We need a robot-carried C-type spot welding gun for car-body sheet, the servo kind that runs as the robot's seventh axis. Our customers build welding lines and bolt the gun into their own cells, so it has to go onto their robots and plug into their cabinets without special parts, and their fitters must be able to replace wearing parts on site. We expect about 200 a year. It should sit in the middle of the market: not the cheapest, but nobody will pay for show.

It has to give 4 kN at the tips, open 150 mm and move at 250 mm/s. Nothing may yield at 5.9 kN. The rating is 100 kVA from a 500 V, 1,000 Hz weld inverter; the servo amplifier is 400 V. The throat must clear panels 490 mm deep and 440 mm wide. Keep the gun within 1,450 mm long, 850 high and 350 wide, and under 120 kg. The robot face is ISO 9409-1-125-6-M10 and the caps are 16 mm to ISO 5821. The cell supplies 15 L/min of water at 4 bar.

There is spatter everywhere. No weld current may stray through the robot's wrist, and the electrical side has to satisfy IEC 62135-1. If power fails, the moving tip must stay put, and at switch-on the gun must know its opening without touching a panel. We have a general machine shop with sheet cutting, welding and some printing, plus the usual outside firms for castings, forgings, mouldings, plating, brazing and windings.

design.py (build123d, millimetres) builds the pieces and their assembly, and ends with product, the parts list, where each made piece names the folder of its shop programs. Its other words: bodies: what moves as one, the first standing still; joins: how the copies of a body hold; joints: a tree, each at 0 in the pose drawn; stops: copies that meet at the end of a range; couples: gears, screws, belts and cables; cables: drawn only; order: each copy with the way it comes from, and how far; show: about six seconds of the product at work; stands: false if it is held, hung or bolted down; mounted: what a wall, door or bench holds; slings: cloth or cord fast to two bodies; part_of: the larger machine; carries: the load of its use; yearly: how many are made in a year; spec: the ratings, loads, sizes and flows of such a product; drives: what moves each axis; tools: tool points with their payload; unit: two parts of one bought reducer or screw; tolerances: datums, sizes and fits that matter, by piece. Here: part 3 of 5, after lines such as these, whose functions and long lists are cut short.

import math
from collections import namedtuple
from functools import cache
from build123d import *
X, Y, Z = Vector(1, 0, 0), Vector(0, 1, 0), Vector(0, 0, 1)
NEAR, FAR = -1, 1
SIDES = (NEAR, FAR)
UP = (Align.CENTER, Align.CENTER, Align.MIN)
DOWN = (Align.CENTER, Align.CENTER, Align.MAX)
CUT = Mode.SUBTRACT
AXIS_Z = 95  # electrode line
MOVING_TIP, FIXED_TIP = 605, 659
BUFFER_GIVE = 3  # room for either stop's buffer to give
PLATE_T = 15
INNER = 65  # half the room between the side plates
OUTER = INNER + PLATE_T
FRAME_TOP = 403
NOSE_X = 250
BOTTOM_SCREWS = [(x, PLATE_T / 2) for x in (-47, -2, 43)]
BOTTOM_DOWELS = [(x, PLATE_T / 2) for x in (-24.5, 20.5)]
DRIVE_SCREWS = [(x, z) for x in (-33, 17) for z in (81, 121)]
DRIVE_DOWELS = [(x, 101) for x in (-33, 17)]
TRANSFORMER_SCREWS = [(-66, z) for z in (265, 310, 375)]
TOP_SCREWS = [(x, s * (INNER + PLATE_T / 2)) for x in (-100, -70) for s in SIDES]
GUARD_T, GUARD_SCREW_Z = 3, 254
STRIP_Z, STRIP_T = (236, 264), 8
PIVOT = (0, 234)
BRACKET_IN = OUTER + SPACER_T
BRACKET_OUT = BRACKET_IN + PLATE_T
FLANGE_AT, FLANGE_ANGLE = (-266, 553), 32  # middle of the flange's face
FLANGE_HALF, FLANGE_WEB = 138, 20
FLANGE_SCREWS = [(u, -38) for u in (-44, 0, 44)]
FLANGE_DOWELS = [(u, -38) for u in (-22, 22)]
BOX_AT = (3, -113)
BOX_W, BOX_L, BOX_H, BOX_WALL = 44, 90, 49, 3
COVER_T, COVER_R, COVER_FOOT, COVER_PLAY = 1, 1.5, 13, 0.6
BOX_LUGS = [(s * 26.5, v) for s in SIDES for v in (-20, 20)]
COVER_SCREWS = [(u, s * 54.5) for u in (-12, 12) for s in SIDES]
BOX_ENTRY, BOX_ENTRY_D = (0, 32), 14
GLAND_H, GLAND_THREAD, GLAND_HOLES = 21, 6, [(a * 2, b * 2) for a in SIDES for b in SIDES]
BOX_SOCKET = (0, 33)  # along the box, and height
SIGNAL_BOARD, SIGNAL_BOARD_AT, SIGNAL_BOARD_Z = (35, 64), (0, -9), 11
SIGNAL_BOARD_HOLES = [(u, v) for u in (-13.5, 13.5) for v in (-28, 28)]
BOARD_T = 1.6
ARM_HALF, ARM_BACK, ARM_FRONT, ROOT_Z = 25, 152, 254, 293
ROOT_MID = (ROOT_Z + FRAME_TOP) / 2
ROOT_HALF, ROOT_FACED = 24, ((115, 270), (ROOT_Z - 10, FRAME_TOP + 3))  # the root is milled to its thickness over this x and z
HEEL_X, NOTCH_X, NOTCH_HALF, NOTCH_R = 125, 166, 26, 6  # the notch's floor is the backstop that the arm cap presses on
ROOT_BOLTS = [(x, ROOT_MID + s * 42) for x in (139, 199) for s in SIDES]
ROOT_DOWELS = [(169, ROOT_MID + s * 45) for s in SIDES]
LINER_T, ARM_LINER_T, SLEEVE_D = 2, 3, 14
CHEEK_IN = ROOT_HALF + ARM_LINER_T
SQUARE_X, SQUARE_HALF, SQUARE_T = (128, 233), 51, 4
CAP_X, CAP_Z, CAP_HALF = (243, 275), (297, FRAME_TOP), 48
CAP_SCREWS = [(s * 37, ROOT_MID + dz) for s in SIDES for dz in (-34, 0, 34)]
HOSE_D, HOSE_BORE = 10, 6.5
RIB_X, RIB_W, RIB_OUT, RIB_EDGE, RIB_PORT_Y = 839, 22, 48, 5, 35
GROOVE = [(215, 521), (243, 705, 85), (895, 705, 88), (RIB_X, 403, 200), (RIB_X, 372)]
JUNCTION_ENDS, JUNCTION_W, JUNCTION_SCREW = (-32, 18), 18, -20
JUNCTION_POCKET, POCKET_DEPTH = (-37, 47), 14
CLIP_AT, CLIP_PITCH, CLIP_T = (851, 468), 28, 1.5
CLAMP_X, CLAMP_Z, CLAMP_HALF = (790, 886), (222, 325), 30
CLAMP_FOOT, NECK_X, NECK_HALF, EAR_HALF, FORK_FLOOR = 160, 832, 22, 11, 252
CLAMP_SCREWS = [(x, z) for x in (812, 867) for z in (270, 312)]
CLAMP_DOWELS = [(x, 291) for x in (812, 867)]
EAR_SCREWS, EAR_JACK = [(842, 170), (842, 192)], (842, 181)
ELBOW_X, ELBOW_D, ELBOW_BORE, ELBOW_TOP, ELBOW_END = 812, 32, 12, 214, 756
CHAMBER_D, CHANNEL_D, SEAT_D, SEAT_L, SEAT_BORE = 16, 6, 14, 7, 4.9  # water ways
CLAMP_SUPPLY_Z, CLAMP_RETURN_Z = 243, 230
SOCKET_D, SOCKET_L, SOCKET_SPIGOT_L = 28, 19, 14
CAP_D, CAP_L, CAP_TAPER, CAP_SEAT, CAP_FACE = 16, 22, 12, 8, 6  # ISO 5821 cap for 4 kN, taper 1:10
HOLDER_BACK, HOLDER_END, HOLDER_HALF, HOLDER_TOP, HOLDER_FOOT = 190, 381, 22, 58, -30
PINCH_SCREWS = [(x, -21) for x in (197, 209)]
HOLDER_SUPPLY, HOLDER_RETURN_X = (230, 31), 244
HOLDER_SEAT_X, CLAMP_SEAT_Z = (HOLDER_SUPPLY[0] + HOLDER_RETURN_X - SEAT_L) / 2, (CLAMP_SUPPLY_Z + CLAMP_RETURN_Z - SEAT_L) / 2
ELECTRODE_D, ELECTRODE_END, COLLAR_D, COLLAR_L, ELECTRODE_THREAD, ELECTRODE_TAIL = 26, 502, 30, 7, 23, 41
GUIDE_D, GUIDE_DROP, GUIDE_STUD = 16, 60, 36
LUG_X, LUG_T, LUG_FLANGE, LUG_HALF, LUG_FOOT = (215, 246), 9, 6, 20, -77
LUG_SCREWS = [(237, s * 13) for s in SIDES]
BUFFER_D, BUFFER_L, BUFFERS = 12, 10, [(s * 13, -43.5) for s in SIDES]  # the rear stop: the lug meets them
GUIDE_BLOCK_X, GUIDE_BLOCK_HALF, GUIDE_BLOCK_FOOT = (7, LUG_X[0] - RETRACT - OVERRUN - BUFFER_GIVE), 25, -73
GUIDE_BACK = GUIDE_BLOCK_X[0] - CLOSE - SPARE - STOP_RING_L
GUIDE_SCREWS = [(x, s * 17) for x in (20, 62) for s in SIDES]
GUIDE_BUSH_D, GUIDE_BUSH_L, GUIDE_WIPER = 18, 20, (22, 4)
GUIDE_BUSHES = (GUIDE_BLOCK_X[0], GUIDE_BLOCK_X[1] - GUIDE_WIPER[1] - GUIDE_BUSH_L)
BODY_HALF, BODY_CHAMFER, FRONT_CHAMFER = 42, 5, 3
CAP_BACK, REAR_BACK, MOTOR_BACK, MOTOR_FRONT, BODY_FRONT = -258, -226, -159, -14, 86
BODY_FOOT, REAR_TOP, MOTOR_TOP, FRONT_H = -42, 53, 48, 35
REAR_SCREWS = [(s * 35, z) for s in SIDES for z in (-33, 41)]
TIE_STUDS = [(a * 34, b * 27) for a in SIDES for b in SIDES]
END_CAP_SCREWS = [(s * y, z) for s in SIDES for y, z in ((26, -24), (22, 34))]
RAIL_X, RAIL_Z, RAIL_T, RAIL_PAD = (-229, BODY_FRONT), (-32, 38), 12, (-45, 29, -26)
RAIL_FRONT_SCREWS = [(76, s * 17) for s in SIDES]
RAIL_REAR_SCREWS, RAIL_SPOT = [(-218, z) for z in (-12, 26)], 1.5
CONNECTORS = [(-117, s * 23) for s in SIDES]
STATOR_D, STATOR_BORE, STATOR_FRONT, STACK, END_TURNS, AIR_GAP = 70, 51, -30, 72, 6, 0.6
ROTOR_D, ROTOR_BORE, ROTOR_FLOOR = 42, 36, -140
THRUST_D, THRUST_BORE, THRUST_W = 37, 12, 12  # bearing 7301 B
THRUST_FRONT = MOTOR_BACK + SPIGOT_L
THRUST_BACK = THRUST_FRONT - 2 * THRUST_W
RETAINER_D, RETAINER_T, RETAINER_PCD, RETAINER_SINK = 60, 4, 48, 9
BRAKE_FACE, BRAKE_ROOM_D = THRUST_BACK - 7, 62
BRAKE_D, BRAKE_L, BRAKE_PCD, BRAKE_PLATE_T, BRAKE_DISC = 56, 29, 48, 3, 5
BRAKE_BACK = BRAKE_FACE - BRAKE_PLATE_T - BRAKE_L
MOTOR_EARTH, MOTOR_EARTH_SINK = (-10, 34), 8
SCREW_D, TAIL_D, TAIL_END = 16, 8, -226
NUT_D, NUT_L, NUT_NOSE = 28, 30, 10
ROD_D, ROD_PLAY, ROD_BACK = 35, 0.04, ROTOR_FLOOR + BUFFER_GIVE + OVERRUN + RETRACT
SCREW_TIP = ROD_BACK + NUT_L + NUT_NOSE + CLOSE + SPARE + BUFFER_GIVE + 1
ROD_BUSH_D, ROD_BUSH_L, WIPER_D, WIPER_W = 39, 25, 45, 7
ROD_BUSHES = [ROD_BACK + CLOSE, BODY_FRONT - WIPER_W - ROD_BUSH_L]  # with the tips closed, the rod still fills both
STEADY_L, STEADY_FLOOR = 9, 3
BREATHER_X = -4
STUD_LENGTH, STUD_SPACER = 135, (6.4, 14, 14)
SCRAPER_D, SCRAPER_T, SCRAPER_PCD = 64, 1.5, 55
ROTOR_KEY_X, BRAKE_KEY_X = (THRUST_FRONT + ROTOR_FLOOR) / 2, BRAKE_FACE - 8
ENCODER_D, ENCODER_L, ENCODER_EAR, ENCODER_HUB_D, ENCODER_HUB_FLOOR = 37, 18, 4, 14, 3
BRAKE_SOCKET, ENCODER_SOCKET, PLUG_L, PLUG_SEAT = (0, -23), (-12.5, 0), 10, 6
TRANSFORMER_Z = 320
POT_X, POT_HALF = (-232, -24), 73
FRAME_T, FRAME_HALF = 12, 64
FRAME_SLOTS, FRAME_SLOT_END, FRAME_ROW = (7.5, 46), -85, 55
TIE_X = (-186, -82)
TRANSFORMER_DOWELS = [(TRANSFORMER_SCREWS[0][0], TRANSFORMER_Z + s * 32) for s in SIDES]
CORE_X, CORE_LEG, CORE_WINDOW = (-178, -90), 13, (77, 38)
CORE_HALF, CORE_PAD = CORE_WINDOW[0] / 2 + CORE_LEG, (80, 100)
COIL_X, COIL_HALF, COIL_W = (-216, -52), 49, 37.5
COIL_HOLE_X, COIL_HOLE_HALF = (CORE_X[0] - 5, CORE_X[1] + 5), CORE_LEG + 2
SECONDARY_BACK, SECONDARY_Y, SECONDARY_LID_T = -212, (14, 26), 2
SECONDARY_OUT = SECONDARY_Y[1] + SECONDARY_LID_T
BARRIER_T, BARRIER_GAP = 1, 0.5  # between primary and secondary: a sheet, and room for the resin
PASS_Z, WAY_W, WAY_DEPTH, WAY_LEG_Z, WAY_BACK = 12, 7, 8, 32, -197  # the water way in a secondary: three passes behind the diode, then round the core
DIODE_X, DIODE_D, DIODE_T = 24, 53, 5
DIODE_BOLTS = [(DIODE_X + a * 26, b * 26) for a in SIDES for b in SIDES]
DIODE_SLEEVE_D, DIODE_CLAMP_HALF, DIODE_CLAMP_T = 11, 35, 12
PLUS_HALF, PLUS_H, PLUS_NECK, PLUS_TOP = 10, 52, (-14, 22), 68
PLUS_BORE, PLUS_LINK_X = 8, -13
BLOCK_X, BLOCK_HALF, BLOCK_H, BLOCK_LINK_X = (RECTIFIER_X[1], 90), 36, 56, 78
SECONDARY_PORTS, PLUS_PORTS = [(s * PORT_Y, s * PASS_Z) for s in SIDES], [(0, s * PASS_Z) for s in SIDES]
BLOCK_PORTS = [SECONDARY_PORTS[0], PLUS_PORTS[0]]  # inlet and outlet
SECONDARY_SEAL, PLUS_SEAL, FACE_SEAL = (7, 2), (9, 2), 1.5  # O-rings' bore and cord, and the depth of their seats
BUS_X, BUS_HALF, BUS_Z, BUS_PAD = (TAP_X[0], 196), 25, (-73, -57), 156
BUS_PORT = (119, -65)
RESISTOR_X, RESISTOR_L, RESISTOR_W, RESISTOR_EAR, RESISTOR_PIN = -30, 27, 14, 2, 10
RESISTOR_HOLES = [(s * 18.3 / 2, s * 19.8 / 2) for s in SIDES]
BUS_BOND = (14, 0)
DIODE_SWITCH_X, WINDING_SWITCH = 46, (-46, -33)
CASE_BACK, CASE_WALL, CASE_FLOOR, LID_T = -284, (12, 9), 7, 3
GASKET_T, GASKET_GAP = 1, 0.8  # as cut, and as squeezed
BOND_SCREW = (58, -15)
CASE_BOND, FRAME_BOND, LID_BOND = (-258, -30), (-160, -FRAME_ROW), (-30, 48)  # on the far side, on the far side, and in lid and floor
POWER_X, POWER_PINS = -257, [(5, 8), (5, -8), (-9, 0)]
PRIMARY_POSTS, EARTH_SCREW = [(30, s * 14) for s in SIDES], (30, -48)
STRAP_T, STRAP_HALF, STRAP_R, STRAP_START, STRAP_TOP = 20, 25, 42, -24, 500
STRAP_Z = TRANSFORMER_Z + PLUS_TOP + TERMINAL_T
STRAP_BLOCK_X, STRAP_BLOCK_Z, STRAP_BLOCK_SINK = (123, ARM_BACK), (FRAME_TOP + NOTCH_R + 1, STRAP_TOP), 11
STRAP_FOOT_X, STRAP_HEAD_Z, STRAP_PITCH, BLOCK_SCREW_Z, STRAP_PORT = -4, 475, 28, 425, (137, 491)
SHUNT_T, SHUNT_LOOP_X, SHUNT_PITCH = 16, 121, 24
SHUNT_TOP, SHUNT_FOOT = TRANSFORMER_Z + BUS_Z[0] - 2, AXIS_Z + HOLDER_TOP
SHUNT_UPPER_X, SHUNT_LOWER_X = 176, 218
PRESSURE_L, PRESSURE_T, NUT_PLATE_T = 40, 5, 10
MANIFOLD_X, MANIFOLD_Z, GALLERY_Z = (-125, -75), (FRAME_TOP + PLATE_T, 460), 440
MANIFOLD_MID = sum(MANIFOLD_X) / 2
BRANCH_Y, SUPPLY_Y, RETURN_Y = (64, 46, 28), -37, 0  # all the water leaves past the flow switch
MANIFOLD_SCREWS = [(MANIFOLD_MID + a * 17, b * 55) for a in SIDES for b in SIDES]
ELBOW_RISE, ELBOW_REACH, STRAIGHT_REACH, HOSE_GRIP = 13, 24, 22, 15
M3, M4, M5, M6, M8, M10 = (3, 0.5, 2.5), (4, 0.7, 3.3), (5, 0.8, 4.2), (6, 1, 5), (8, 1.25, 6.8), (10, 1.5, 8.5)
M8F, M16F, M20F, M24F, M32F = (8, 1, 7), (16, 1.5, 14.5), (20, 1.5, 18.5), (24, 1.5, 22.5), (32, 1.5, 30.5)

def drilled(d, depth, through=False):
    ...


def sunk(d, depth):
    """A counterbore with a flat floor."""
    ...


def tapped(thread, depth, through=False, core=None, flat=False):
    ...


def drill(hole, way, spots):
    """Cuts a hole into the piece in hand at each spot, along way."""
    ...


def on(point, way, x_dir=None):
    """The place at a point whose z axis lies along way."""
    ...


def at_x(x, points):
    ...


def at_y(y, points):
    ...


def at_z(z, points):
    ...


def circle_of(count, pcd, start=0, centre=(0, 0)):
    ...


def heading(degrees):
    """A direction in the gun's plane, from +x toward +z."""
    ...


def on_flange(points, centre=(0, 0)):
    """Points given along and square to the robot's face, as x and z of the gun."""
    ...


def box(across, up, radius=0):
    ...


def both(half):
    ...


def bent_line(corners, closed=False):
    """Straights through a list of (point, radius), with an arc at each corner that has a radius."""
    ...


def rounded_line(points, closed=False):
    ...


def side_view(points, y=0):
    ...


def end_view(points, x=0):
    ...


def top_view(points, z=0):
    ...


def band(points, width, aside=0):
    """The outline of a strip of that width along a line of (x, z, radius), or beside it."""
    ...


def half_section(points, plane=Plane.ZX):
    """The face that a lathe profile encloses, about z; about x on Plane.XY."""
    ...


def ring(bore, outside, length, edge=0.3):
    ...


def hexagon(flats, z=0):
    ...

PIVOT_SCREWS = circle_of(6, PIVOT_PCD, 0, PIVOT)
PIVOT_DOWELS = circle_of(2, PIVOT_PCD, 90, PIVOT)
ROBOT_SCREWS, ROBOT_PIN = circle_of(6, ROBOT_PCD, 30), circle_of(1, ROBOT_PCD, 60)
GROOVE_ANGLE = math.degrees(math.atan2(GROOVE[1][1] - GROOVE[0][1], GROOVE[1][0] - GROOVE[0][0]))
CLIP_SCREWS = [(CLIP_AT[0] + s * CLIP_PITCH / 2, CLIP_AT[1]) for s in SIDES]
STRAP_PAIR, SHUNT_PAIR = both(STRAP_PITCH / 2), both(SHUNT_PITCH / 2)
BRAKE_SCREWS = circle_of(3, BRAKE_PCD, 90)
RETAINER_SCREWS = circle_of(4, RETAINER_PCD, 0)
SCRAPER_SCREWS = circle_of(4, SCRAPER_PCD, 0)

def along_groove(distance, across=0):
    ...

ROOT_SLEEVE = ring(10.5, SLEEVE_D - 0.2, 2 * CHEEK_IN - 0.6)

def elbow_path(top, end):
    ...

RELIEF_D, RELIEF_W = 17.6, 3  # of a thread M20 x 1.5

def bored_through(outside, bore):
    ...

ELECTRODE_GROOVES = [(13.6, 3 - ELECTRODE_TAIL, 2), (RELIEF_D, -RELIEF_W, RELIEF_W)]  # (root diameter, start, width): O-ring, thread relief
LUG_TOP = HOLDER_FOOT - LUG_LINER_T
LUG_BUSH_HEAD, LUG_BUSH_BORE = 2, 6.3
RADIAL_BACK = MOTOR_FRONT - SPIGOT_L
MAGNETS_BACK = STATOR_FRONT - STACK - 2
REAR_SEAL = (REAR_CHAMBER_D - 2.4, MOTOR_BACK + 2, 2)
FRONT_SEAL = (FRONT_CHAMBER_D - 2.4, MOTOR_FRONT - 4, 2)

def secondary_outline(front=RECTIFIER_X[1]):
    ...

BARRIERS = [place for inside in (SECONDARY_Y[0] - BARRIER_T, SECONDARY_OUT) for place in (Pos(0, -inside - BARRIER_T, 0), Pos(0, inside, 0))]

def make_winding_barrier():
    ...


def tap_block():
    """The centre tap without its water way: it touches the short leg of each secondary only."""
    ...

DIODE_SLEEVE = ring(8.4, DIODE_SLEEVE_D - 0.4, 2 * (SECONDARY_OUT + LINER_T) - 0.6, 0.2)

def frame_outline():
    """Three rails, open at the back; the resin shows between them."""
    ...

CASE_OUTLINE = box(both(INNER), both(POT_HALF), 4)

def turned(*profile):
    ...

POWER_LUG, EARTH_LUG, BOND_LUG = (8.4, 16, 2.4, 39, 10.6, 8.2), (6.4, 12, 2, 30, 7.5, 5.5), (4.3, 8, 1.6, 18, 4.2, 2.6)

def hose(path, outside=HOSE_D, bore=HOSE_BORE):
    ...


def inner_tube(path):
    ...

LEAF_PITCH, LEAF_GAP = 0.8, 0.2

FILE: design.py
def laminated(line, thick, half, holes):
    """A pack of copper leaves along a centre line, welded solid at both ends."""
    spots = [Vector(*p[:2]) for p in line]
    first, last = [end + (other - end).normalized() * PRESSURE_L for end, other in (spots[:2], spots[:-3:-1])]
    free = [(first.X, first.Y), *line[1:-1], (last.X, last.Y)]
    with BuildPart() as pack:
        with BuildSketch(Plane.XZ):
            add(Face(rounded_line(band(line, thick), closed=True)))
            add([Face(rounded_line(band(free, LEAF_GAP, k * LEAF_PITCH - thick / 2), closed=True)) for k in range(1, round(thick / LEAF_PITCH))], mode=CUT)
        extrude(amount=half, both=True)
        for way, spots in holes:
            drill(drilled(9, thick, True), way, spots)
    return pack.part


STRAP_BACK = STRAP_BLOCK_X[0] - STRAP_T


def make_strap():
    x, z = STRAP_BACK + STRAP_T / 2, STRAP_Z + STRAP_T / 2
    holes = [(Z, [(STRAP_FOOT_X, y, STRAP_Z) for y in STRAP_PAIR]), (X, [(STRAP_BACK, y, STRAP_HEAD_Z) for y in STRAP_PAIR])]
    return laminated([(STRAP_START, z), (x, z, STRAP_R), (x, STRAP_TOP)], STRAP_T, STRAP_HALF, holes)


def make_shunt():
    top, foot = SHUNT_TOP - SHUNT_T / 2, SHUNT_FOOT + SHUNT_T / 2
    bend = (top - foot) / 2
    line = [(SHUNT_UPPER_X + PRESSURE_L / 2, top), (SHUNT_LOOP_X - bend, top, bend), (SHUNT_LOOP_X - bend, foot, bend), (SHUNT_LOWER_X + PRESSURE_L / 2, foot)]
    holes = [(-Z, [(SHUNT_UPPER_X, y, SHUNT_TOP) for y in SHUNT_PAIR]), (Z, [(SHUNT_LOWER_X, y, SHUNT_FOOT) for y in SHUNT_PAIR])]
    return laminated(line, SHUNT_T, HOLDER_HALF, holes)


# ======================================================================== Units of the actuator, but for the connectors

KEYS = [(ROTOR_KEY_X, 4, 8, THRUST_BORE / 2 - 2.5), (BRAKE_KEY_X, 2, 8, TAIL_D / 2 - 1.2)]  # x, width, length, floor of the seat; DIN 6885
KEY_SEATS = [on((x, floor, 0), Y, X) for x, width, length, floor in KEYS]
LOCK_NUT_D, LOCK_NUT_W = 20, 6


def make_ball_screw():
    shaft = [(TAIL_D, TAIL_END, 0.5), (TAIL_D, BRAKE_FACE), (THRUST_BORE, BRAKE_FACE, 0.6), (THRUST_BORE, ROTOR_FLOOR), (SCREW_D, ROTOR_FLOOR), (SCREW_D, SCREW_TIP, 1)]
    with BuildPart() as screw:
        revolve(half_section(bored_through(shaft, 0), Plane.XY), Axis.X)
        drill(tapped(M6, 13), -X, [(SCREW_TIP, 0, 0)])
        drill(tapped(M3, 8), X, [(TAIL_END, 0, 0)])
        for seat, (x, width, length, floor) in zip(KEY_SEATS, KEYS):
            with BuildSketch(Plane(seat)):
                SlotOverall(length, width)
            extrude(amount=width, mode=CUT)
    return screw.part


def make_ball_nut():
    """Its ground body centres it in the rod; a pin spanner turns it home."""
    with BuildPart() as nut:
        revolve(half_section(bored_through([(NUT_D - 0.02, 0, 0.5), (NUT_D - 0.02, NUT_L, 0.5), (M24F[0], NUT_L), (M24F[0], NUT_L + NUT_NOSE, 1)], SCREW_D + 0.1)))
        drill(drilled(3, 3), Z, at_z(0, circle_of(2, (NUT_D + SCREW_D) / 2)))
    return nut.part


def make_lock_nut():
    with BuildPart() as nut:
        revolve(half_section(ring(THRUST_BORE, LOCK_NUT_D, LOCK_NUT_W, 0.5)))
        with PolarLocations(LOCK_NUT_D / 2, 4):
            Box(3, 3, LOCK_NUT_W, align=UP, mode=CUT)
    return nut.part


def bearing_ring(bore, outside, width, inner):
    parting = bore + 0.4 * (outside - bore)
    return turned((bore, 0, 0.3), (parting, 0), (parting, width), (bore, width, 0.3)) if inner else turned(
        (parting + 0.1, 0), (outside, 0, 0.3), (outside, width, 0.3), (parting + 0.1, width))


SLOTS, POLES, SLOT_W, WINDING_D = 12, 10, 7, (53, 64)


def slot_faces():
    return [Rot(0, 0, 360 * k / SLOTS) * Face(rounded_line(box((WINDING_D[0] / 2 + 0.5, WINDING_D[1] / 2 - 0.5), both(SLOT_W / 2)), closed=True)) for k in range(SLOTS)]


def make_stator():
    with BuildPart() as stator:
        Cylinder(STATOR_D / 2, STACK, align=UP)
        Hole(STATOR_BORE / 2)
        extrude(slot_faces(), STACK, dir=Z, mode=CUT)
    return stator.part


def make_windings():
    with BuildPart() as windings:
        extrude(slot_faces(), STACK, dir=Z)
        for face, crown in ((0, -END_TURNS), (STACK, STACK + END_TURNS)):
            revolve(half_section([(WINDING_D[0], face), (WINDING_D[1], face), (WINDING_D[1], crown, 1.5), (WINDING_D[0], crown, 1.5)]))
    return windings.part


def make_rotor_magnets():
    length, outside = 2 * (STATOR_FRONT - MAGNETS_BACK) - STACK, STATOR_BORE / 2 - AIR_GAP
    with BuildPart() as rotor:
        Cylinder(outside, length, align=UP)
        Hole(ROTOR_D / 2)
        with PolarLocations(outside, POLES):
            Box(5, 2, length, align=UP, mode=CUT)
    return rotor.part


BRAKE_HUB_D, BRAKE_HUB_L, BRAKE_DISC_D = 14, 10, 41
PLUG_SECTION = [(-3.5, -2), (3.5, -2), (3.5, 0.5), (2, 2), (-3.5, 2)]  # keyed by one corner


def make_brake():
    with BuildPart() as brake:
        revolve(half_section(ring(BRAKE_HUB_D + 1, BRAKE_D, BRAKE_L, 0.5)))
        Cylinder(BRAKE_D / 2, BRAKE_DISC, align=UP, mode=CUT)
        with Locations(*BRAKE_SCREWS):
            Cylinder(2.75, BRAKE_DISC, align=UP)
        drill(drilled(3.2, BRAKE_L, True), Z, at_z(0, BRAKE_SCREWS))
        extrude(Pos(*BRAKE_SOCKET) * top_view(PLUG_SECTION, BRAKE_L), PLUG_SEAT, dir=-Z, mode=CUT)
    return brake.part


def make_brake_disc():
    with BuildPart() as disc:
        with Locations((0, 0, 0.15)):  # released
            Cylinder(BRAKE_DISC_D / 2, BRAKE_DISC - 0.3, align=UP)
            Cylinder(BRAKE_HUB_D / 2, BRAKE_HUB_L, align=UP)
        Hole(TAIL_D / 2)
        extrude(top_view(box((-TAIL_D / 2 - 1, 0), both(1))), BRAKE_L, dir=Z, mode=CUT)
    return disc.part


TAIL_OUT = BRAKE_BACK - TAIL_END


def make_encoder():
    """The brake's screws hold it by three ears."""
    with BuildPart() as encoder:
        with BuildSketch():
            with PolarLocations(BRAKE_PCD / 2 - 4, len(BRAKE_SCREWS), 90):
                SlotCenterToCenter(8, 7)
        extrude(amount=ENCODER_EAR)
        Cylinder(ENCODER_D / 2, ENCODER_L, align=UP)
        drill(sunk(ENCODER_HUB_D + 1, TAIL_OUT + ENCODER_HUB_FLOOR + 0.5) + drilled(7, ENCODER_L, True), Z, [(0, 0, 0)])
        drill(drilled(3.2, ENCODER_EAR, True), Z, at_z(0, BRAKE_SCREWS))
        extrude(Pos(*ENCODER_SOCKET) * top_view(PLUG_SECTION, ENCODER_L), PLUG_SEAT, dir=-Z, mode=CUT)
    return encoder.part


def make_encoder_hub():
    end = TAIL_OUT + ENCODER_HUB_FLOOR
    return turned((TAIL_D, 2, 0.3), (ENCODER_HUB_D, 2), (ENCODER_HUB_D, end), (3.2, end), (3.2, TAIL_OUT), (TAIL_D, TAIL_OUT))


@cache
def make_lead_plug():
    with BuildPart() as plug:
        extrude(Face(rounded_line(PLUG_SECTION, closed=True).offset_2d(0.03, kind=Kind.INTERSECTION)), PLUG_L, dir=Z)  # tight in its socket
    return plug.part


SOCKET_RISE, SOCKET_REACH, SOCKET_THREAD = 25, 25, 7


@cache
def make_angled_connector():
    with BuildPart() as connector:
        revolve(half_section([(0, -SOCKET_THREAD), (16, -SOCKET_THREAD, 0.8), (16, 0), (20, 0), (20, 5, 0.5), (16, 5), (16, 11), (18, 11, 0.5), (18, SOCKET_RISE + 9, 3), (0, SOCKET_RISE + 9)]))
        with Locations(on((SOCKET_REACH, 0, SOCKET_RISE), X)):
            Cylinder(16.5 / 2, SOCKET_REACH, align=DOWN)
            with Locations((0, 0, -9)):
                Cylinder(18 / 2, 3, align=DOWN)
            Cylinder(14.5 / 2, 8, align=DOWN, mode=CUT)
        drill(drilled(11, SOCKET_THREAD + 6), Z, [(0, 0, -SOCKET_THREAD)])
    return connector.part


def connector_insert(pin_d, pins):
    with BuildPart() as insert:
        Cylinder(14.5 / 2, 6, align=UP)
        drill(drilled(pin_d, 4), -Z, at_z(6, pins))
    return insert.part


def make_power_insert():
    return connector_insert(1.8, circle_of(6, 8.5) + [(0, 0)])


def make_feedback_insert():
    return connector_insert(1.2, circle_of(9, 9.5) + circle_of(3, 3.6))


# ======================================================================== Units of the transformer, but for the resin and the connector

DISC_IN, DISC_OUT = SECONDARY_Y[0] - BARRIER_T - BARRIER_GAP, SECONDARY_OUT + BARRIER_T + BARRIER_GAP
DISCS = [(-COIL_W, -DISC_OUT), both(DISC_IN), (DISC_OUT, COIL_W)]
POST_FACE, POST_THREAD = POT_X[0] - CASE_FLOOR - 7, 16  # 7 of air from the live lugs to the earthed floor
SWITCH_STEM_D, SWITCH_STEM_L, SWITCH_H = 8, 58, 40


@cache
def make_primary():
    back = COIL_X[0]
    with BuildPart() as coil:
        for near, far in DISCS:
            extrude(side_view(box(COIL_X, both(COIL_HALF), 30), near), far - near, dir=Y)
            extrude(end_view(box((near + 1, far - 1), both(18)), back), 3, dir=-X)
        extrude(side_view(box(COIL_HOLE_X, both(COIL_HOLE_HALF), 4)), COIL_W, dir=Y, both=True, mode=CUT)
        extrude(end_view(box(both(COIL_W), both(24)), back - 3), 5, dir=-X)  # links the three discs
        with Locations(*[on(spot, X) for spot in at_x(POST_FACE, PRIMARY_POSTS)]):
            Cylinder(8, back - 8 - POST_FACE, align=UP)
            Cylinder(M8[0] / 2, POST_THREAD, align=UP, mode=CUT)
    return coil.part


@cache
def make_core_half():
    width, height = CORE_WINDOW
    outside = [(0, 0), (CORE_HALF, 0, CORE_LEG + 1), (CORE_HALF, height + 2 * CORE_LEG, CORE_LEG + 1), (0, height + 2 * CORE_LEG)]
    inside = [(0, height + CORE_LEG), (width / 2, height + CORE_LEG, 1), (width / 2, CORE_LEG, 1), (0, CORE_LEG)]
    with BuildPart() as core:
        extrude(end_view(outside + inside), (CORE_X[1] - CORE_X[0]) / 2, dir=X, both=True)
    return core.part


CORE_PLACES = [Pos(sum(CORE_X) / 2, 0, z) * Rot(0, 0, turn) for turn in (180, 0) for z in (0, -CORE_WINDOW[1] - 2 * CORE_LEG)]
TURNED_OVER = [Location(), Rot(180, 0, 0)]


@cache
def make_core_pad():
    with BuildPart() as pad:  # drawn squeezed: it presses the core halves together, and takes up their tolerance
        extrude(side_view(box(both(CORE_PAD[0] / 2), both(CORE_PAD[1] / 2)), -CORE_HALF), INNER - FRAME_T - CORE_HALF, dir=-Y)
    return pad.part


CORE_PAD_PLACES = [Pos(sum(CORE_X) / 2, 0, 0) * turn for turn in TURNED_OVER]


def make_winding_switch():
    return turned((0, -SWITCH_STEM_L), (SWITCH_STEM_D, -SWITCH_STEM_L), (SWITCH_STEM_D, 0), (16, 0), (16, 14), (13, 14), (13, SWITCH_H - 6), (9, SWITCH_H), (0, SWITCH_H))


def make_resin():
    """It is poured under vacuum. The mould holds the frames by their dowel holes, at the width between the side plates."""
    back, front = POT_X
    with BuildPart() as resin:
        extrude(end_view(CASE_OUTLINE, back), front - back, dir=X)
        add([make_primary(), tap_block(), *[place * make_core_half() for place in CORE_PLACES]], mode=CUT)
        add([place * make_winding_barrier() for place in BARRIERS] + [place * make_core_pad() for place in CORE_PAD_PLACES], mode=CUT)
        for turn in TURNED_OVER:
            inward = (turn * Pos(Y)).position
            extrude(turn * side_view(frame_outline(), -INNER), FRAME_T, dir=inward, mode=CUT)
            extrude(turn * side_view(secondary_outline(), -SECONDARY_OUT), SECONDARY_OUT - SECONDARY_Y[0], dir=inward, mode=CUT)
            add([turn * on((x, -INNER, FRAME_ROW), Y) * Solid.make_cylinder(M6[0] / 2, 2 * INNER) for x in TIE_X], mode=CUT)
        extrude(top_view(box(BUS_X, both(BUS_HALF), 3), BUS_Z[0]), BUS_Z[1] - BUS_Z[0], dir=Z, mode=CUT)
        drill(drilled(M8[0], POST_THREAD), X, at_x(POST_FACE, PRIMARY_POSTS))
        drill(drilled(SWITCH_STEM_D, SWITCH_STEM_L), -Z, at_z(POT_HALF, [WINDING_SWITCH]))
    return resin.part


def make_protective_resistor():
    with BuildPart() as resistor:  # in an aluminium case, with an ear at two corners
        with BuildSketch():
            with Locations(*[(x, y - math.copysign(3, y)) for x, y in RESISTOR_HOLES]):
                SlotCenterToCenter(6, 8, rotation=90)
        extrude(amount=-RESISTOR_EAR)
        Box(RESISTOR_L, RESISTOR_W, RESISTOR_W, align=DOWN)
        with Locations(on((0, 0, -RESISTOR_W / 2), X)):
            Cylinder(1, RESISTOR_L + 2 * RESISTOR_PIN)
        drill(drilled(3.2, RESISTOR_EAR, True), -Z, at_z(0, RESISTOR_HOLES))
    return resistor.part


COIL_ROOM = box((PLUS_NECK[0] - 4.5, PLUS_NECK[1] + 4.5), both(PLUS_HALF + 0.2), 1)
COIL_WALL, COIL_H = 5, 12


def make_current_coil():
    with BuildPart() as coil:
        with BuildSketch():
            add(top_view(COIL_ROOM))
            offset(amount=COIL_WALL)
            add(top_view(COIL_ROOM), mode=CUT)
        extrude(amount=COIL_H)
    return coil.part


POWER_TAIL = CASE_WALL[0] + 8


def make_power_connector():
    with BuildPart() as connector:
        revolve(half_section([(0, -CASE_WALL[0]), (32, -CASE_WALL[0], 1), (32, 0), (42, 0), (42, 8, 1), (36, 8), (36, 14), (39, 14, 0.5), (39, 22, 0.5), (35, 22), (35, 35, 1), (32, 35), (32, 33), (0, 33)]))
        with Locations(*at_z(-CASE_WALL[0], POWER_PINS)):
            Cylinder(5, POWER_TAIL - CASE_WALL[0], align=DOWN)
        drill(drilled(10, 24), -Z, at_z(33, POWER_PINS))
    return connector.part


def make_signal_gland():
    with BuildPart() as gland:
        revolve(half_section([(0, -GLAND_THREAD), (M16F[0], -GLAND_THREAD, 0.8), (M16F[0], 0), (15, 0), (15, GLAND_H, 2), (0, GLAND_H)]))
        for z, height in ((0, 5), (8, 9)):
            extrude(hexagon(18, z), height, dir=Z)
        drill(drilled(3.1, GLAND_THREAD + GLAND_H, True), -Z, at_z(GLAND_H, GLAND_HOLES))
    return gland.part


SIGNAL_TAIL = 15


def make_signal_socket():
    with BuildPart() as socket:  # IEC 61076-2-101, M12 A
        revolve(half_section([(0, -SIGNAL_TAIL), (16, -SIGNAL_TAIL), (16, 0), (20, 0), (20, 4, 0.4), (12, 4), (12, -5), (8.4, -5), (8.4, 3.5), (0, 3.5)]))
        drill(drilled(1, 8), -Z, at_z(3.5, circle_of(7, 5.5) + [(0, 0)]))
    return socket.part


# ======================================================================== Places

HERE = Location()
DRIVE, TRANSFORMER = Pos(0, 0, AXIS_Z), Pos(0, 0, TRANSFORMER_Z)
FLANGE = Pos(FLANGE_AT[0], 0, FLANGE_AT[1]) * Rot(0, -FLANGE_ANGLE, 0)
BOX = on(at_y(-BRACKET_OUT, on_flange([BOX_AT]))[0], -Y, heading(FLANGE_ANGLE))
SIGNAL_BOARD_PLACE = BOX * Pos(*SIGNAL_BOARD_AT, SIGNAL_BOARD_Z)
JUNCTIONS = [on((GROOVE[0][0], s * (ARM_HALF - POCKET_DEPTH), GROOVE[0][1]), s * Y, heading(GROOVE_ANGLE)) for s in SIDES]
LID_FACE = CASE_BACK - GASKET_GAP - LID_T
DIODE_CLAMP_Y = SECONDARY_OUT + LINER_T
GUIDE_WASHER, LUG_WASHER, STOP_WASHER = (13, 24, 2.5), (6.4, 12, 1.6), (8.4, 24, 2)
SMALL_WASHER, SPRING_WASHER = {6: (6.4, 11, 1.6), 8: (8.4, 15, 1.6), 10: (10.5, 18, 1.6)}, {8: (8.4, 18, 2), 10: (10.5, 23, 2.5)}  # ISO 7092; DIN 6796, drawn pressed flat
SOCKET_FACE = ELBOW_END - SOCKET_L
TUBE_SHORT = 15  # an inner tube ends so far from the cap's face


def facing(way, spots, frame=HERE):
    return [frame * on(spot, way, X if abs(way.X) < 0.5 else Y) for spot in spots]


def both_sides(y, points, frame=HERE):
    """Places on the near face and then on the far one, looking outward."""
    return [place for s in SIDES for place in facing(s * Y, at_y(s * y, points), frame)]


def plates(inside, thick):
    return [Pos(0, -inside - thick, 0), Pos(0, inside, 0)]


def on_axis(x, way=X, z=0):
    return facing(way, [(x, 0, z)], DRIVE)


def spout(place, beyond):
    """A point on the line of an elbow fitting's hose, so far beyond the hose's end."""
    return (place * Pos(ELBOW_REACH - HOSE_GRIP + beyond, 0, ELBOW_RISE)).position

def between(first, lead, corners, last, tail):
    """A hose's path from one elbow fitting to another; lead and tail are (straight length, bend radius)."""
    return bent_line([(spout(first, 0), 0), (spout(first, lead[0]), lead[1]), *corners, (spout(last, tail[0]), tail[1]), (spout(last, 0), 0)])


BRANCHES = {(s, y): on((MANIFOLD_MID, s * y, MANIFOLD_Z[1]), Z, X) for s in SIDES for y in BRANCH_Y}
JUNCTION_ELBOWS = [on((place * Pos(0, 0, JUNCTION_W)).position, s * Y, heading(174 - 2 * s)) for s, place in zip(SIDES, JUNCTIONS)]
STRAP_ELBOWS = [on((STRAP_PORT[0], s * STRAP_HALF, STRAP_PORT[1]), s * Y, heading(angle)) for s, angle in zip(SIDES, (272, 168))]
BUS_ELBOWS = [TRANSFORMER * on((BUS_PORT[0], s * BUS_HALF, BUS_PORT[1]), s * Y, heading(angle)) for s, angle in zip(SIDES, (90, 185))]
BLOCK_ELBOWS = [TRANSFORMER * on((BLOCK_X[1], y, z), X, way) for (y, z), way in zip(BLOCK_PORTS, ((0, -1, 4), (0, 2, 3)))]
HOLDER_ELBOWS = [DRIVE * on((HOLDER_SUPPLY[0], -HOLDER_HALF, HOLDER_SUPPLY[1]), -Y, heading(145)), DRIVE * on((HOLDER_RETURN_X, HOLDER_HALF, 0), Y, heading(115))]
ARM_BRANCH, HOLDER_BRANCH, TRANSFORMER_BRANCH = BRANCH_Y


def make_groove_hose(s):
    floor, y, port = STRAIGHT_REACH - HOSE_GRIP, s * (ARM_HALF - HOSE_D / 2), s * RIB_PORT_Y
    first, second, last = [Vector(x, y, z) for x, z, radius in GROOVE[1:4]]
    lift = last + (second - last).normalized() * 45
    return hose(bent_line([(at_y(y, [along_groove(JUNCTION_ENDS[1] + floor)])[0], 0), (first, GROOVE[1][2]), (second, GROOVE[2][2]), (lift, 100),
                           ((RIB_X, port, last.Z), 100), ((RIB_X, port, CLAMP_Z[1] + floor), 0)]))


def arm_hose_path(s):
    return between(BRANCHES[s, ARM_BRANCH], (40, 100), [((45, s * 60, 496 + s), 400)], JUNCTION_ELBOWS[s > 0], (65, 150))


def make_arm_hose(s):
    return hose(arm_hose_path(s))


def make_transformer_hose(s):
    corners = [((45, s * 33, 495), 100), ((108, s * 40, 479), 45)] + ([((110, -39, 400), 100)] if s == NEAR else [])
    return hose(between(BRANCHES[s, TRANSFORMER_BRANCH], (40, 100), corners, BLOCK_ELBOWS[s > 0], (55, 60)))


def make_strap_hose():
    return hose(between(BRANCHES[FAR, HOLDER_BRANCH], (40, 100), [((50, 48, 506), 120)], STRAP_ELBOWS[1], (36, 100)))


def make_link_hose():
    return hose(between(STRAP_ELBOWS[0], (45, 45), [((119, -50, 408), 45)], BUS_ELBOWS[0], (60, 200)))


def supply_loop_path():
    corners = [((50, -47, 497), 80), ((105, -55, 470), 48), ((108, -57, 385), 80), ((106, -57, 268), 45), ((58, -55, 228), 32), ((74, -48, 170), 34), ((125, -38, 158), 60)]
    return between(BRANCHES[NEAR, HOLDER_BRANCH], (40, 100), corners, HOLDER_ELBOWS[0], (55, 60))


def make_supply_loop():
    return hose(supply_loop_path())


def make_return_loop():
    """It comes down steeply into the holder's elbow, and so passes over the tie studs at full opening."""
    return hose(between(BUS_ELBOWS[1], (65, 40), [((48, 44, 160), 42)], HOLDER_ELBOWS[1], (62, 35)))


def along_hose(path, distance):
    """A place on a hose, with its x axis toward the gun's middle."""
    way = path.tangent_at(distance / path.length)
    return on(path.position_at(distance / path.length), way, Y - way * way.Y)


def make_moving_tube():
    return inner_tube(Edge.make_line((0, 0, 0), (0, 0, MOVING_TIP - TUBE_SHORT - HOLDER_SEAT_X)))


def make_fixed_tube():
    return inner_tube(elbow_path(CLAMP_SEAT_Z + SEAT_L, FIXED_TIP + TUBE_SHORT))


THRUST_PLACES = on_axis(THRUST_BACK) + on_axis(THRUST_BACK + THRUST_W)
CONNECTOR_PLACES = [DRIVE * on((x, y, BODY_FOOT), -Z, (0, y, 0)) for x, y in CONNECTORS]
INSERT_SEAT = on((SOCKET_REACH - 8, 0, SOCKET_RISE), X, Z)
POWER_PLACE = TRANSFORMER * on((POWER_X, -INNER, 0), -Y, X)
LUG_PLACES = [TRANSFORMER * on(spot, -X, -Y) for spot in at_x(POST_FACE, PRIMARY_POSTS) + at_x(POT_X[0] - CASE_FLOOR, [EARTH_SCREW])]
SIGNAL_SOCKET_PLACE = BOX * on((-BOX_W / 2, *BOX_SOCKET), -X, Y)
RESISTOR_PLACE = TRANSFORMER * Pos(RESISTOR_X, 0, BUS_Z[0])
BOND_PLACES = [TRANSFORMER * on((*BUS_BOND, BUS_Z[0]), -Z, -X), TRANSFORMER * on((POT_X[1], *BOND_SCREW), X, -Z)]
FRAME_LUG_PLACES = [TRANSFORMER * on((x, INNER, z), Y, way) for (x, z), way in ((CASE_BOND, X), (FRAME_BOND, -X))]
LID_LUG_PLACES = [TRANSFORMER * on((x, *LID_BOND), way, Y) for x, way in ((POT_X[0] - CASE_FLOOR, -X), (LID_FACE + LID_T, X))]
MOTOR_LUG_PLACE = DRIVE * on((REAR_BACK + MOTOR_EARTH_SINK, *MOTOR_EARTH), -X, -Z)
GLAND_PLACE = BOX * on((*BOX_ENTRY, -PLATE_T), -Z, X)
BRAKE_PLACE = DRIVE * on((BRAKE_FACE - BRAKE_PLATE_T, 0, 0), -X, -Y)
ENCODER_PLACE = BRAKE_PLACE * Pos(0, 0, BRAKE_L)
PLUG_PLACES = [BRAKE_PLACE * Pos(*BRAKE_SOCKET, BRAKE_L - PLUG_SEAT), ENCODER_PLACE * Pos(*ENCODER_SOCKET, ENCODER_L - PLUG_SEAT)]
SHUNT_UNDER = SHUNT_TOP - SHUNT_T

AT = {
    # Frame
    "Side plate": plates(INNER, PLATE_T),
    "Bottom plate": [HERE],
    "Top plate": [Pos(0, 0, FRAME_TOP)],
    "Bracket spacer": both_sides(OUTER, [PIVOT]),
    "Bracket plate": plates(BRACKET_IN, PLATE_T),
    "Robot flange": [FLANGE],
    "Insulating plate": [FLANGE],
    "Flange sleeve": facing(-Z, at_z(-FLANGE_WEB, ROBOT_SCREWS), FLANGE),
    "Pin sleeve": facing(Z, at_z(-FLANGE_WEB, ROBOT_PIN), FLANGE),
    "Spatter guard": [HERE],
    "Guard strip": [Pos(NOSE_X + GUARD_T, 0, 0)],
    "Bottom screw": both_sides(OUTER, BOTTOM_SCREWS),
    "Drive screw": both_sides(OUTER, DRIVE_SCREWS),
    "Transformer screw": both_sides(OUTER, TRANSFORMER_SCREWS),
    "Frame dowel": both_sides(INNER - 12, BOTTOM_DOWELS + DRIVE_DOWELS + TRANSFORMER_DOWELS),
    "Top screw": facing(Z, at_z(FRAME_TOP + PLATE_T - 6.5, TOP_SCREWS)),
    "Pivot screw": both_sides(BRACKET_OUT, PIVOT_SCREWS),
    "Pivot dowel": both_sides(INNER, PIVOT_DOWELS),
    "Flange screw": both_sides(FLANGE_HALF, FLANGE_SCREWS, FLANGE),
    "Flange dowel": both_sides(BRACKET_IN, FLANGE_DOWELS, FLANGE),
    "Guard screw": facing(X, [(NOSE_X + GUARD_T + STRIP_T, s * (INNER + PLATE_T / 2), GUARD_SCREW_Z) for s in SIDES]),
    # Signal box
    "Signal box": [BOX],
    "Signal cover": [BOX],
    "Signal board": [SIGNAL_BOARD_PLACE],
    "Signal socket": [SIGNAL_SOCKET_PLACE],
    "Signal socket nut": [SIGNAL_SOCKET_PLACE * Pos(0, 0, -BOX_WALL - 3)],
    "Signal gland": [GLAND_PLACE],
    "Box screw": facing(Z, at_z(BOX_WALL, BOX_LUGS), BOX),
    "Cover screw": facing(Z, at_z(COVER_T, COVER_SCREWS), BOX),
    "Signal board screw": facing(Z, at_z(BOARD_T, SIGNAL_BOARD_HOLES), SIGNAL_BOARD_PLACE),
    # Water
    "Manifold": [HERE],
    "Manifold screw": facing(Z, at_z(MANIFOLD_Z[1] - 9, MANIFOLD_SCREWS)),
    "Manifold plug": both_sides(OUTER, [(MANIFOLD_MID, GALLERY_Z)]),
    "Main fitting": facing(-X, [(MANIFOLD_X[0], y, GALLERY_Z) for y in (SUPPLY_Y, RETURN_Y)]),
    "Flow switch": [Pos(MANIFOLD_MID, RETURN_Y, MANIFOLD_Z[1])],
    "Manifold elbow": list(BRANCHES.values()),
    "Junction elbow": JUNCTION_ELBOWS,
    "Strap block elbow": STRAP_ELBOWS,
    "Bus bar elbow": BUS_ELBOWS,
    "Water block elbow": BLOCK_ELBOWS,
    "Holder elbow": HOLDER_ELBOWS,
    "Junction fitting": [place * on((JUNCTION_ENDS[1], 0, JUNCTION_W / 2), X, Y) for place in JUNCTIONS],
    "Clamp fitting": facing(Z, [(RIB_X, s * RIB_PORT_Y, CLAMP_Z[1]) for s in SIDES]),
    **{name: [HERE] for name in ("Near groove hose", "Far groove hose", "Arm supply hose", "Arm return hose", "Transformer supply hose", "Transformer return hose",
                                 "Strap block hose", "Link hose", "Supply loop", "Return loop")},
    "Hose tie": [along_hose(arm_hose_path(NEAR), 115), along_hose(supply_loop_path(), 250), along_hose(supply_loop_path(), 570)],
    # Fixed arm
    "C-arm": [HERE],
    "Arm liner": plates(ROOT_HALF, ARM_LINER_T),
    "Notch liner": [Pos(NOTCH_X - ARM_LINER_T, 0, ROOT_MID)],
    "Arm cheek": [Pos(0, 0, ROOT_MID) * turn * Pos(0, CHEEK_IN, 0) for turn in TURNED_OVER[::-1]],
    "Root dowel": both_sides(INNER - 14, ROOT_DOWELS),
    "Root sleeve": facing(Y, at_y(-ROOT_SLEEVE[-1][1] / 2, ROOT_BOLTS)),
    "Square plate": plates(OUTER, SQUARE_T),
    "Root bolt": facing(-Y, at_y(-OUTER - SQUARE_T, ROOT_BOLTS)),
    "Root nut": facing(Y, at_y(OUTER + SQUARE_T, ROOT_BOLTS)),
    "Cap liner": [Pos(ARM_FRONT, 0, 0)],
    "Arm cap": [HERE],
    "Arm cap screw": facing(X, at_x(CAP_X[1] - 9, CAP_SCREWS)),
    "Hose junction": JUNCTIONS,
    "Junction screw": [place * Pos(JUNCTION_SCREW, 0, JUNCTION_W - 6.5) for place in JUNCTIONS],
    "Hose clip": both_sides(ARM_HALF, [CLIP_AT]),
    "Clip screw": both_sides(ARM_HALF + CLIP_T, CLIP_SCREWS),
    "Fixed clamp": [HERE],
    "Clamp screw": facing(Y, at_y(CLAMP_HALF, CLAMP_SCREWS)),
    "Clamp dowel": facing(Y, at_y(-ARM_HALF, CLAMP_DOWELS)),
    "Ear screw": facing(Y, at_y(EAR_HALF, EAR_SCREWS)),
    "Clamp plug": [place for s, z in zip(SIDES, (CLAMP_SUPPLY_Z, CLAMP_RETURN_Z)) for place in facing(s * Y, [(RIB_X, s * RIB_OUT, z)]) + facing(X, [(CLAMP_X[1], 0, z)])],
    "Fixed elbow": [HERE],
    "Elbow O-ring": [Pos(ELBOW_X, 0, ELBOW_TOP + 0.75)],
    "Shank socket": on_axis(ELBOW_END, -X),
    "Socket O-ring": on_axis(ELBOW_END + RELIEF_W / 2),
    "Fixed shank": on_axis(SOCKET_FACE, -X),
    "Electrode cap": on_axis(FIXED_TIP + CAP_L, -X) + on_axis(MOVING_TIP - CAP_L),
    "Tube seat": [Pos(ELBOW_X, 0, CLAMP_SEAT_Z)] + on_axis(HOLDER_SEAT_X),
    "Fixed inner tube": [HERE],
    # Conductors
    "Strap block": [HERE],
    "Strap block screw": facing(-X, [(STRAP_BLOCK_X[0] + STRAP_BLOCK_SINK, y, BLOCK_SCREW_Z) for y in STRAP_PAIR]),
    "Strap": [HERE],
    "Strap plate": [Pos(STRAP_FOOT_X, 0, STRAP_Z + STRAP_T), on((STRAP_BACK, 0, STRAP_HEAD_Z), -X, Z)],
    "Strap foot screw": facing(Z, [(STRAP_FOOT_X, y, STRAP_Z + STRAP_T + PRESSURE_T) for y in STRAP_PAIR]),
    "Strap head screw": facing(-X, [(STRAP_BACK - PRESSURE_T, y, STRAP_HEAD_Z) for y in STRAP_PAIR]),
    "Shunt": [HERE],
    "Shunt plate": [Pos(SHUNT_LOWER_X, 0, SHUNT_FOOT + SHUNT_T)],
    "Shunt nut plate": [Pos(SHUNT_UPPER_X, 0, SHUNT_UNDER - NUT_PLATE_T)],
    "Upper shunt screw": facing(Z, [(SHUNT_UPPER_X, y, BUS_Z[1]) for y in SHUNT_PAIR], TRANSFORMER),
    "Lower shunt screw": facing(Z, [(SHUNT_LOWER_X, y, SHUNT_FOOT + SHUNT_T + PRESSURE_T) for y in SHUNT_PAIR]),
    # Moving electrode
    "Moving holder": [DRIVE],
    "Insulating cup": on_axis(HOLDER_BACK),
    "Pinch screw": facing(Y, at_y(HOLDER_HALF - 5.5, PINCH_SCREWS), DRIVE),
    "Holder plug": on_axis(HOLDER_SUPPLY[0], -Z, HOLDER_FOOT) + facing(-Y, [(HOLDER_RETURN_X, -HOLDER_HALF, 0)], DRIVE),
    "Electrode arm": [DRIVE * on((HOLDER_END, 0, 0), X, Z)],
    "Electrode O-ring": on_axis(HOLDER_END + ELECTRODE_GROOVES[0][1] + 1),
    "Moving shank": [DRIVE * on((ELECTRODE_END, 0, 0), X, Z)],
    "Moving inner tube": on_axis(HOLDER_SEAT_X),
    "Lug liner": [DRIVE * Pos(0, 0, LUG_TOP)],
    "Guide lug": [DRIVE],
    "Lug bush": facing(-Z, at_z(LUG_TOP - LUG_FLANGE, LUG_SCREWS), DRIVE),
    "Lug washer": facing(-Z, at_z(LUG_TOP - LUG_FLANGE - LUG_BUSH_HEAD, LUG_SCREWS), DRIVE),
    "Lug screw": facing(-Z, at_z(LUG_TOP - LUG_FLANGE - LUG_BUSH_HEAD - LUG_WASHER[2], LUG_SCREWS), DRIVE),
    "Guide rod": on_axis(LUG_X[0], X, -GUIDE_DROP),
    "Guide washer": on_axis(LUG_X[0] + LUG_T, X, -GUIDE_DROP),
    "Guide nut": on_axis(LUG_X[0] + LUG_T + GUIDE_WASHER[2], X, -GUIDE_DROP),
    "Stop ring": on_axis(GUIDE_BACK, X, -GUIDE_DROP),
    "Stop washer": on_axis(GUIDE_BACK, -X, -GUIDE_DROP),
    "Stop screw": on_axis(GUIDE_BACK - STOP_WASHER[2], -X, -GUIDE_DROP),
    "Push rod": on_axis(ROD_BACK),
    "Ball nut": on_axis(ROD_BACK),
    # Actuator
    **{name: [DRIVE] for name in ("End cap", "Rear housing", "Motor housing", "Front housing", "Near rail", "Far rail", "Guide block", "Rotor tube", "Ball screw")},
    "Thrust bearing inner ring": THRUST_PLACES,
    "Thrust bearing outer ring": THRUST_PLACES,
    "Rotor bearing inner ring": on_axis(RADIAL_BACK),
    "Rotor bearing outer ring": on_axis(RADIAL_BACK),
    "Bearing retainer": on_axis(THRUST_FRONT),
    "Retainer screw": facing(X, at_x(THRUST_FRONT + RETAINER_T, RETAINER_SCREWS), DRIVE),
    "Lock nut": on_axis(THRUST_BACK - LOCK_NUT_W),
    "Rotor key": [DRIVE * KEY_SEATS[0]],
    "Brake key": [DRIVE * KEY_SEATS[1]],
    "Buffer": facing(X, at_x(GUIDE_BLOCK_X[1] + BUFFER_GIVE - BUFFER_L, BUFFERS), DRIVE),
    "Steady ring": on_axis(SCREW_TIP),
    "Steady screw": on_axis(SCREW_TIP + STEADY_FLOOR),
    "Stator": on_axis(STATOR_FRONT - STACK),
    "Stator windings": on_axis(STATOR_FRONT - STACK),
    "Rotor magnets": on_axis(MAGNETS_BACK),
    "Brake plate": [BRAKE_PLACE * Pos(0, 0, -BRAKE_PLATE_T)],
    "Brake": [BRAKE_PLACE],
    "Brake disc": [BRAKE_PLACE],
    "Encoder": [ENCODER_PLACE],
    "Encoder hub": [ENCODER_PLACE],
    "Brake screw": facing(-X, at_x(BRAKE_BACK - ENCODER_EAR, BRAKE_SCREWS), DRIVE),
    "Encoder screw": on_axis(TAIL_END - ENCODER_HUB_FLOOR, -X),
    "Brake plug": PLUG_PLACES[:1],
    "Encoder plug": PLUG_PLACES[1:],
    "Motor lug": [MOTOR_LUG_PLACE],
    "Motor lug screw": [MOTOR_LUG_PLACE * Pos(0, 0, BOND_LUG[2])],
    "Cap gasket": [DRIVE * Pos(REAR_BACK - GASKET_T, 0, 0)],
    "End cap screw": facing(-X, at_x(CAP_BACK + 12, END_CAP_SCREWS), DRIVE),
    "Housing screw": facing(-X, at_x(REAR_BACK, REAR_SCREWS), DRIVE),
    "Rear O-ring": on_axis(REAR_SEAL[1] + 1),
    "Front O-ring": on_axis(FRONT_SEAL[1] + 1),
    "Tie stud": facing(X, at_x(BODY_FRONT + STUD_SPACER[2] + 6.5, TIE_STUDS), DRIVE),
    "Stud spacer": facing(X, at_x(BODY_FRONT, TIE_STUDS), DRIVE),
    "Dome nut": facing(X, at_x(BODY_FRONT + STUD_SPACER[2], TIE_STUDS), DRIVE),
    "Rod bush": [place for x in ROD_BUSHES for place in on_axis(x)],
    "Breather": on_axis(BREATHER_X, -Z, -FRONT_H),
    "Rod wiper": on_axis(BODY_FRONT - WIPER_W),
    "Scraper": on_axis(BODY_FRONT),
    "Scraper screw": facing(X, at_x(BODY_FRONT + SCRAPER_T, SCRAPER_SCREWS), DRIVE),
    "Guide bush": [place for x in GUIDE_BUSHES for place in on_axis(x, X, -GUIDE_DROP)],
    "Guide wiper": on_axis(GUIDE_BLOCK_X[1] - GUIDE_WIPER[1], X, -GUIDE_DROP),
    "Guide block screw": facing(-Z, at_z(GUIDE_BLOCK_FOOT + 10, GUIDE_SCREWS), DRIVE),
    "Front rail screw": both_sides(BODY_HALF + RAIL_T - 4, RAIL_FRONT_SCREWS, DRIVE),
    "Rear rail screw": both_sides(BODY_HALF + RAIL_T - RAIL_SPOT, RAIL_REAR_SCREWS, DRIVE),
    "Motor power inlet": CONNECTOR_PLACES[:1],
    "Feedback socket": CONNECTOR_PLACES[1:],
    "Power insert": [CONNECTOR_PLACES[0] * INSERT_SEAT],
    "Feedback insert": [CONNECTOR_PLACES[1] * INSERT_SEAT],
    # Transformer
    **{name: [TRANSFORMER] for name in ("Primary winding", "Centre tap", "Bus bar", "Potting resin", "Positive plate", "Water block", "Terminal case")},
    "Secondary": [TRANSFORMER * turn for turn in TURNED_OVER],
    "Secondary lid": [TRANSFORMER * turn for turn in TURNED_OVER],
    "Winding barrier": [TRANSFORMER * place for place in BARRIERS],
    "Core half": [TRANSFORMER * place for place in CORE_PLACES],
    "Core pad": [TRANSFORMER * place for place in CORE_PAD_PLACES],
    "Transformer frame": [TRANSFORMER * turn for turn in TURNED_OVER],
    "Tie screw": [place for turn in TURNED_OVER for place in facing(-Y, [(x, 6.5 - INNER, FRAME_ROW) for x in TIE_X], TRANSFORMER * turn)],
    "Protective resistor": [RESISTOR_PLACE],
    "Resistor screw": facing(-Z, at_z(-RESISTOR_EAR, RESISTOR_HOLES), RESISTOR_PLACE),
    "Bond lug": BOND_PLACES,
    "Bond screw": [place * Pos(0, 0, BOND_LUG[2]) for place in BOND_PLACES],
    "Frame lug": FRAME_LUG_PLACES,
    "Frame lug screw": [place * Pos(0, 0, EARTH_LUG[2]) for place in FRAME_LUG_PLACES],
    "Winding switch": facing(Z, at_z(POT_HALF, [WINDING_SWITCH]), TRANSFORMER),
    "Diode": both_sides(SECONDARY_Y[0] - DIODE_T, [(DIODE_X, 0)], TRANSFORMER),
    "Diode switch": facing(Z, [(DIODE_SWITCH_X, 0, PLUS_H)], TRANSFORMER),
    "Current coil": [TRANSFORMER * Pos(0, 0, PLUS_H)],
    "Rectifier plug": facing(-Z, [(PLUS_LINK_X, 0, -PLUS_H)], TRANSFORMER),
    "Diode sleeve": facing(Y, at_y(-DIODE_SLEEVE[-1][1] / 2, DIODE_BOLTS), TRANSFORMER),
    "Diode liner": [TRANSFORMER * place for place in plates(SECONDARY_OUT, LINER_T)],
    "Diode clamp": [TRANSFORMER * plates(DIODE_CLAMP_Y, DIODE_CLAMP_T)[0]],
    "Diode nut plate": [TRANSFORMER * plates(DIODE_CLAMP_Y, DIODE_CLAMP_T)[1]],
    "Diode screw": facing(-Y, at_y(-DIODE_CLAMP_Y - DIODE_CLAMP_T, DIODE_BOLTS), TRANSFORMER),
    "Secondary O-ring": facing(X, at_x(BLOCK_X[0] + FACE_SEAL / 2, SECONDARY_PORTS), TRANSFORMER),
    "Water block O-ring": facing(X, at_x(BLOCK_X[0] + FACE_SEAL / 2, PLUS_PORTS), TRANSFORMER),
    "Water block plug": facing(-Y, [(BLOCK_LINK_X, -BLOCK_HALF, PASS_Z)], TRANSFORMER),
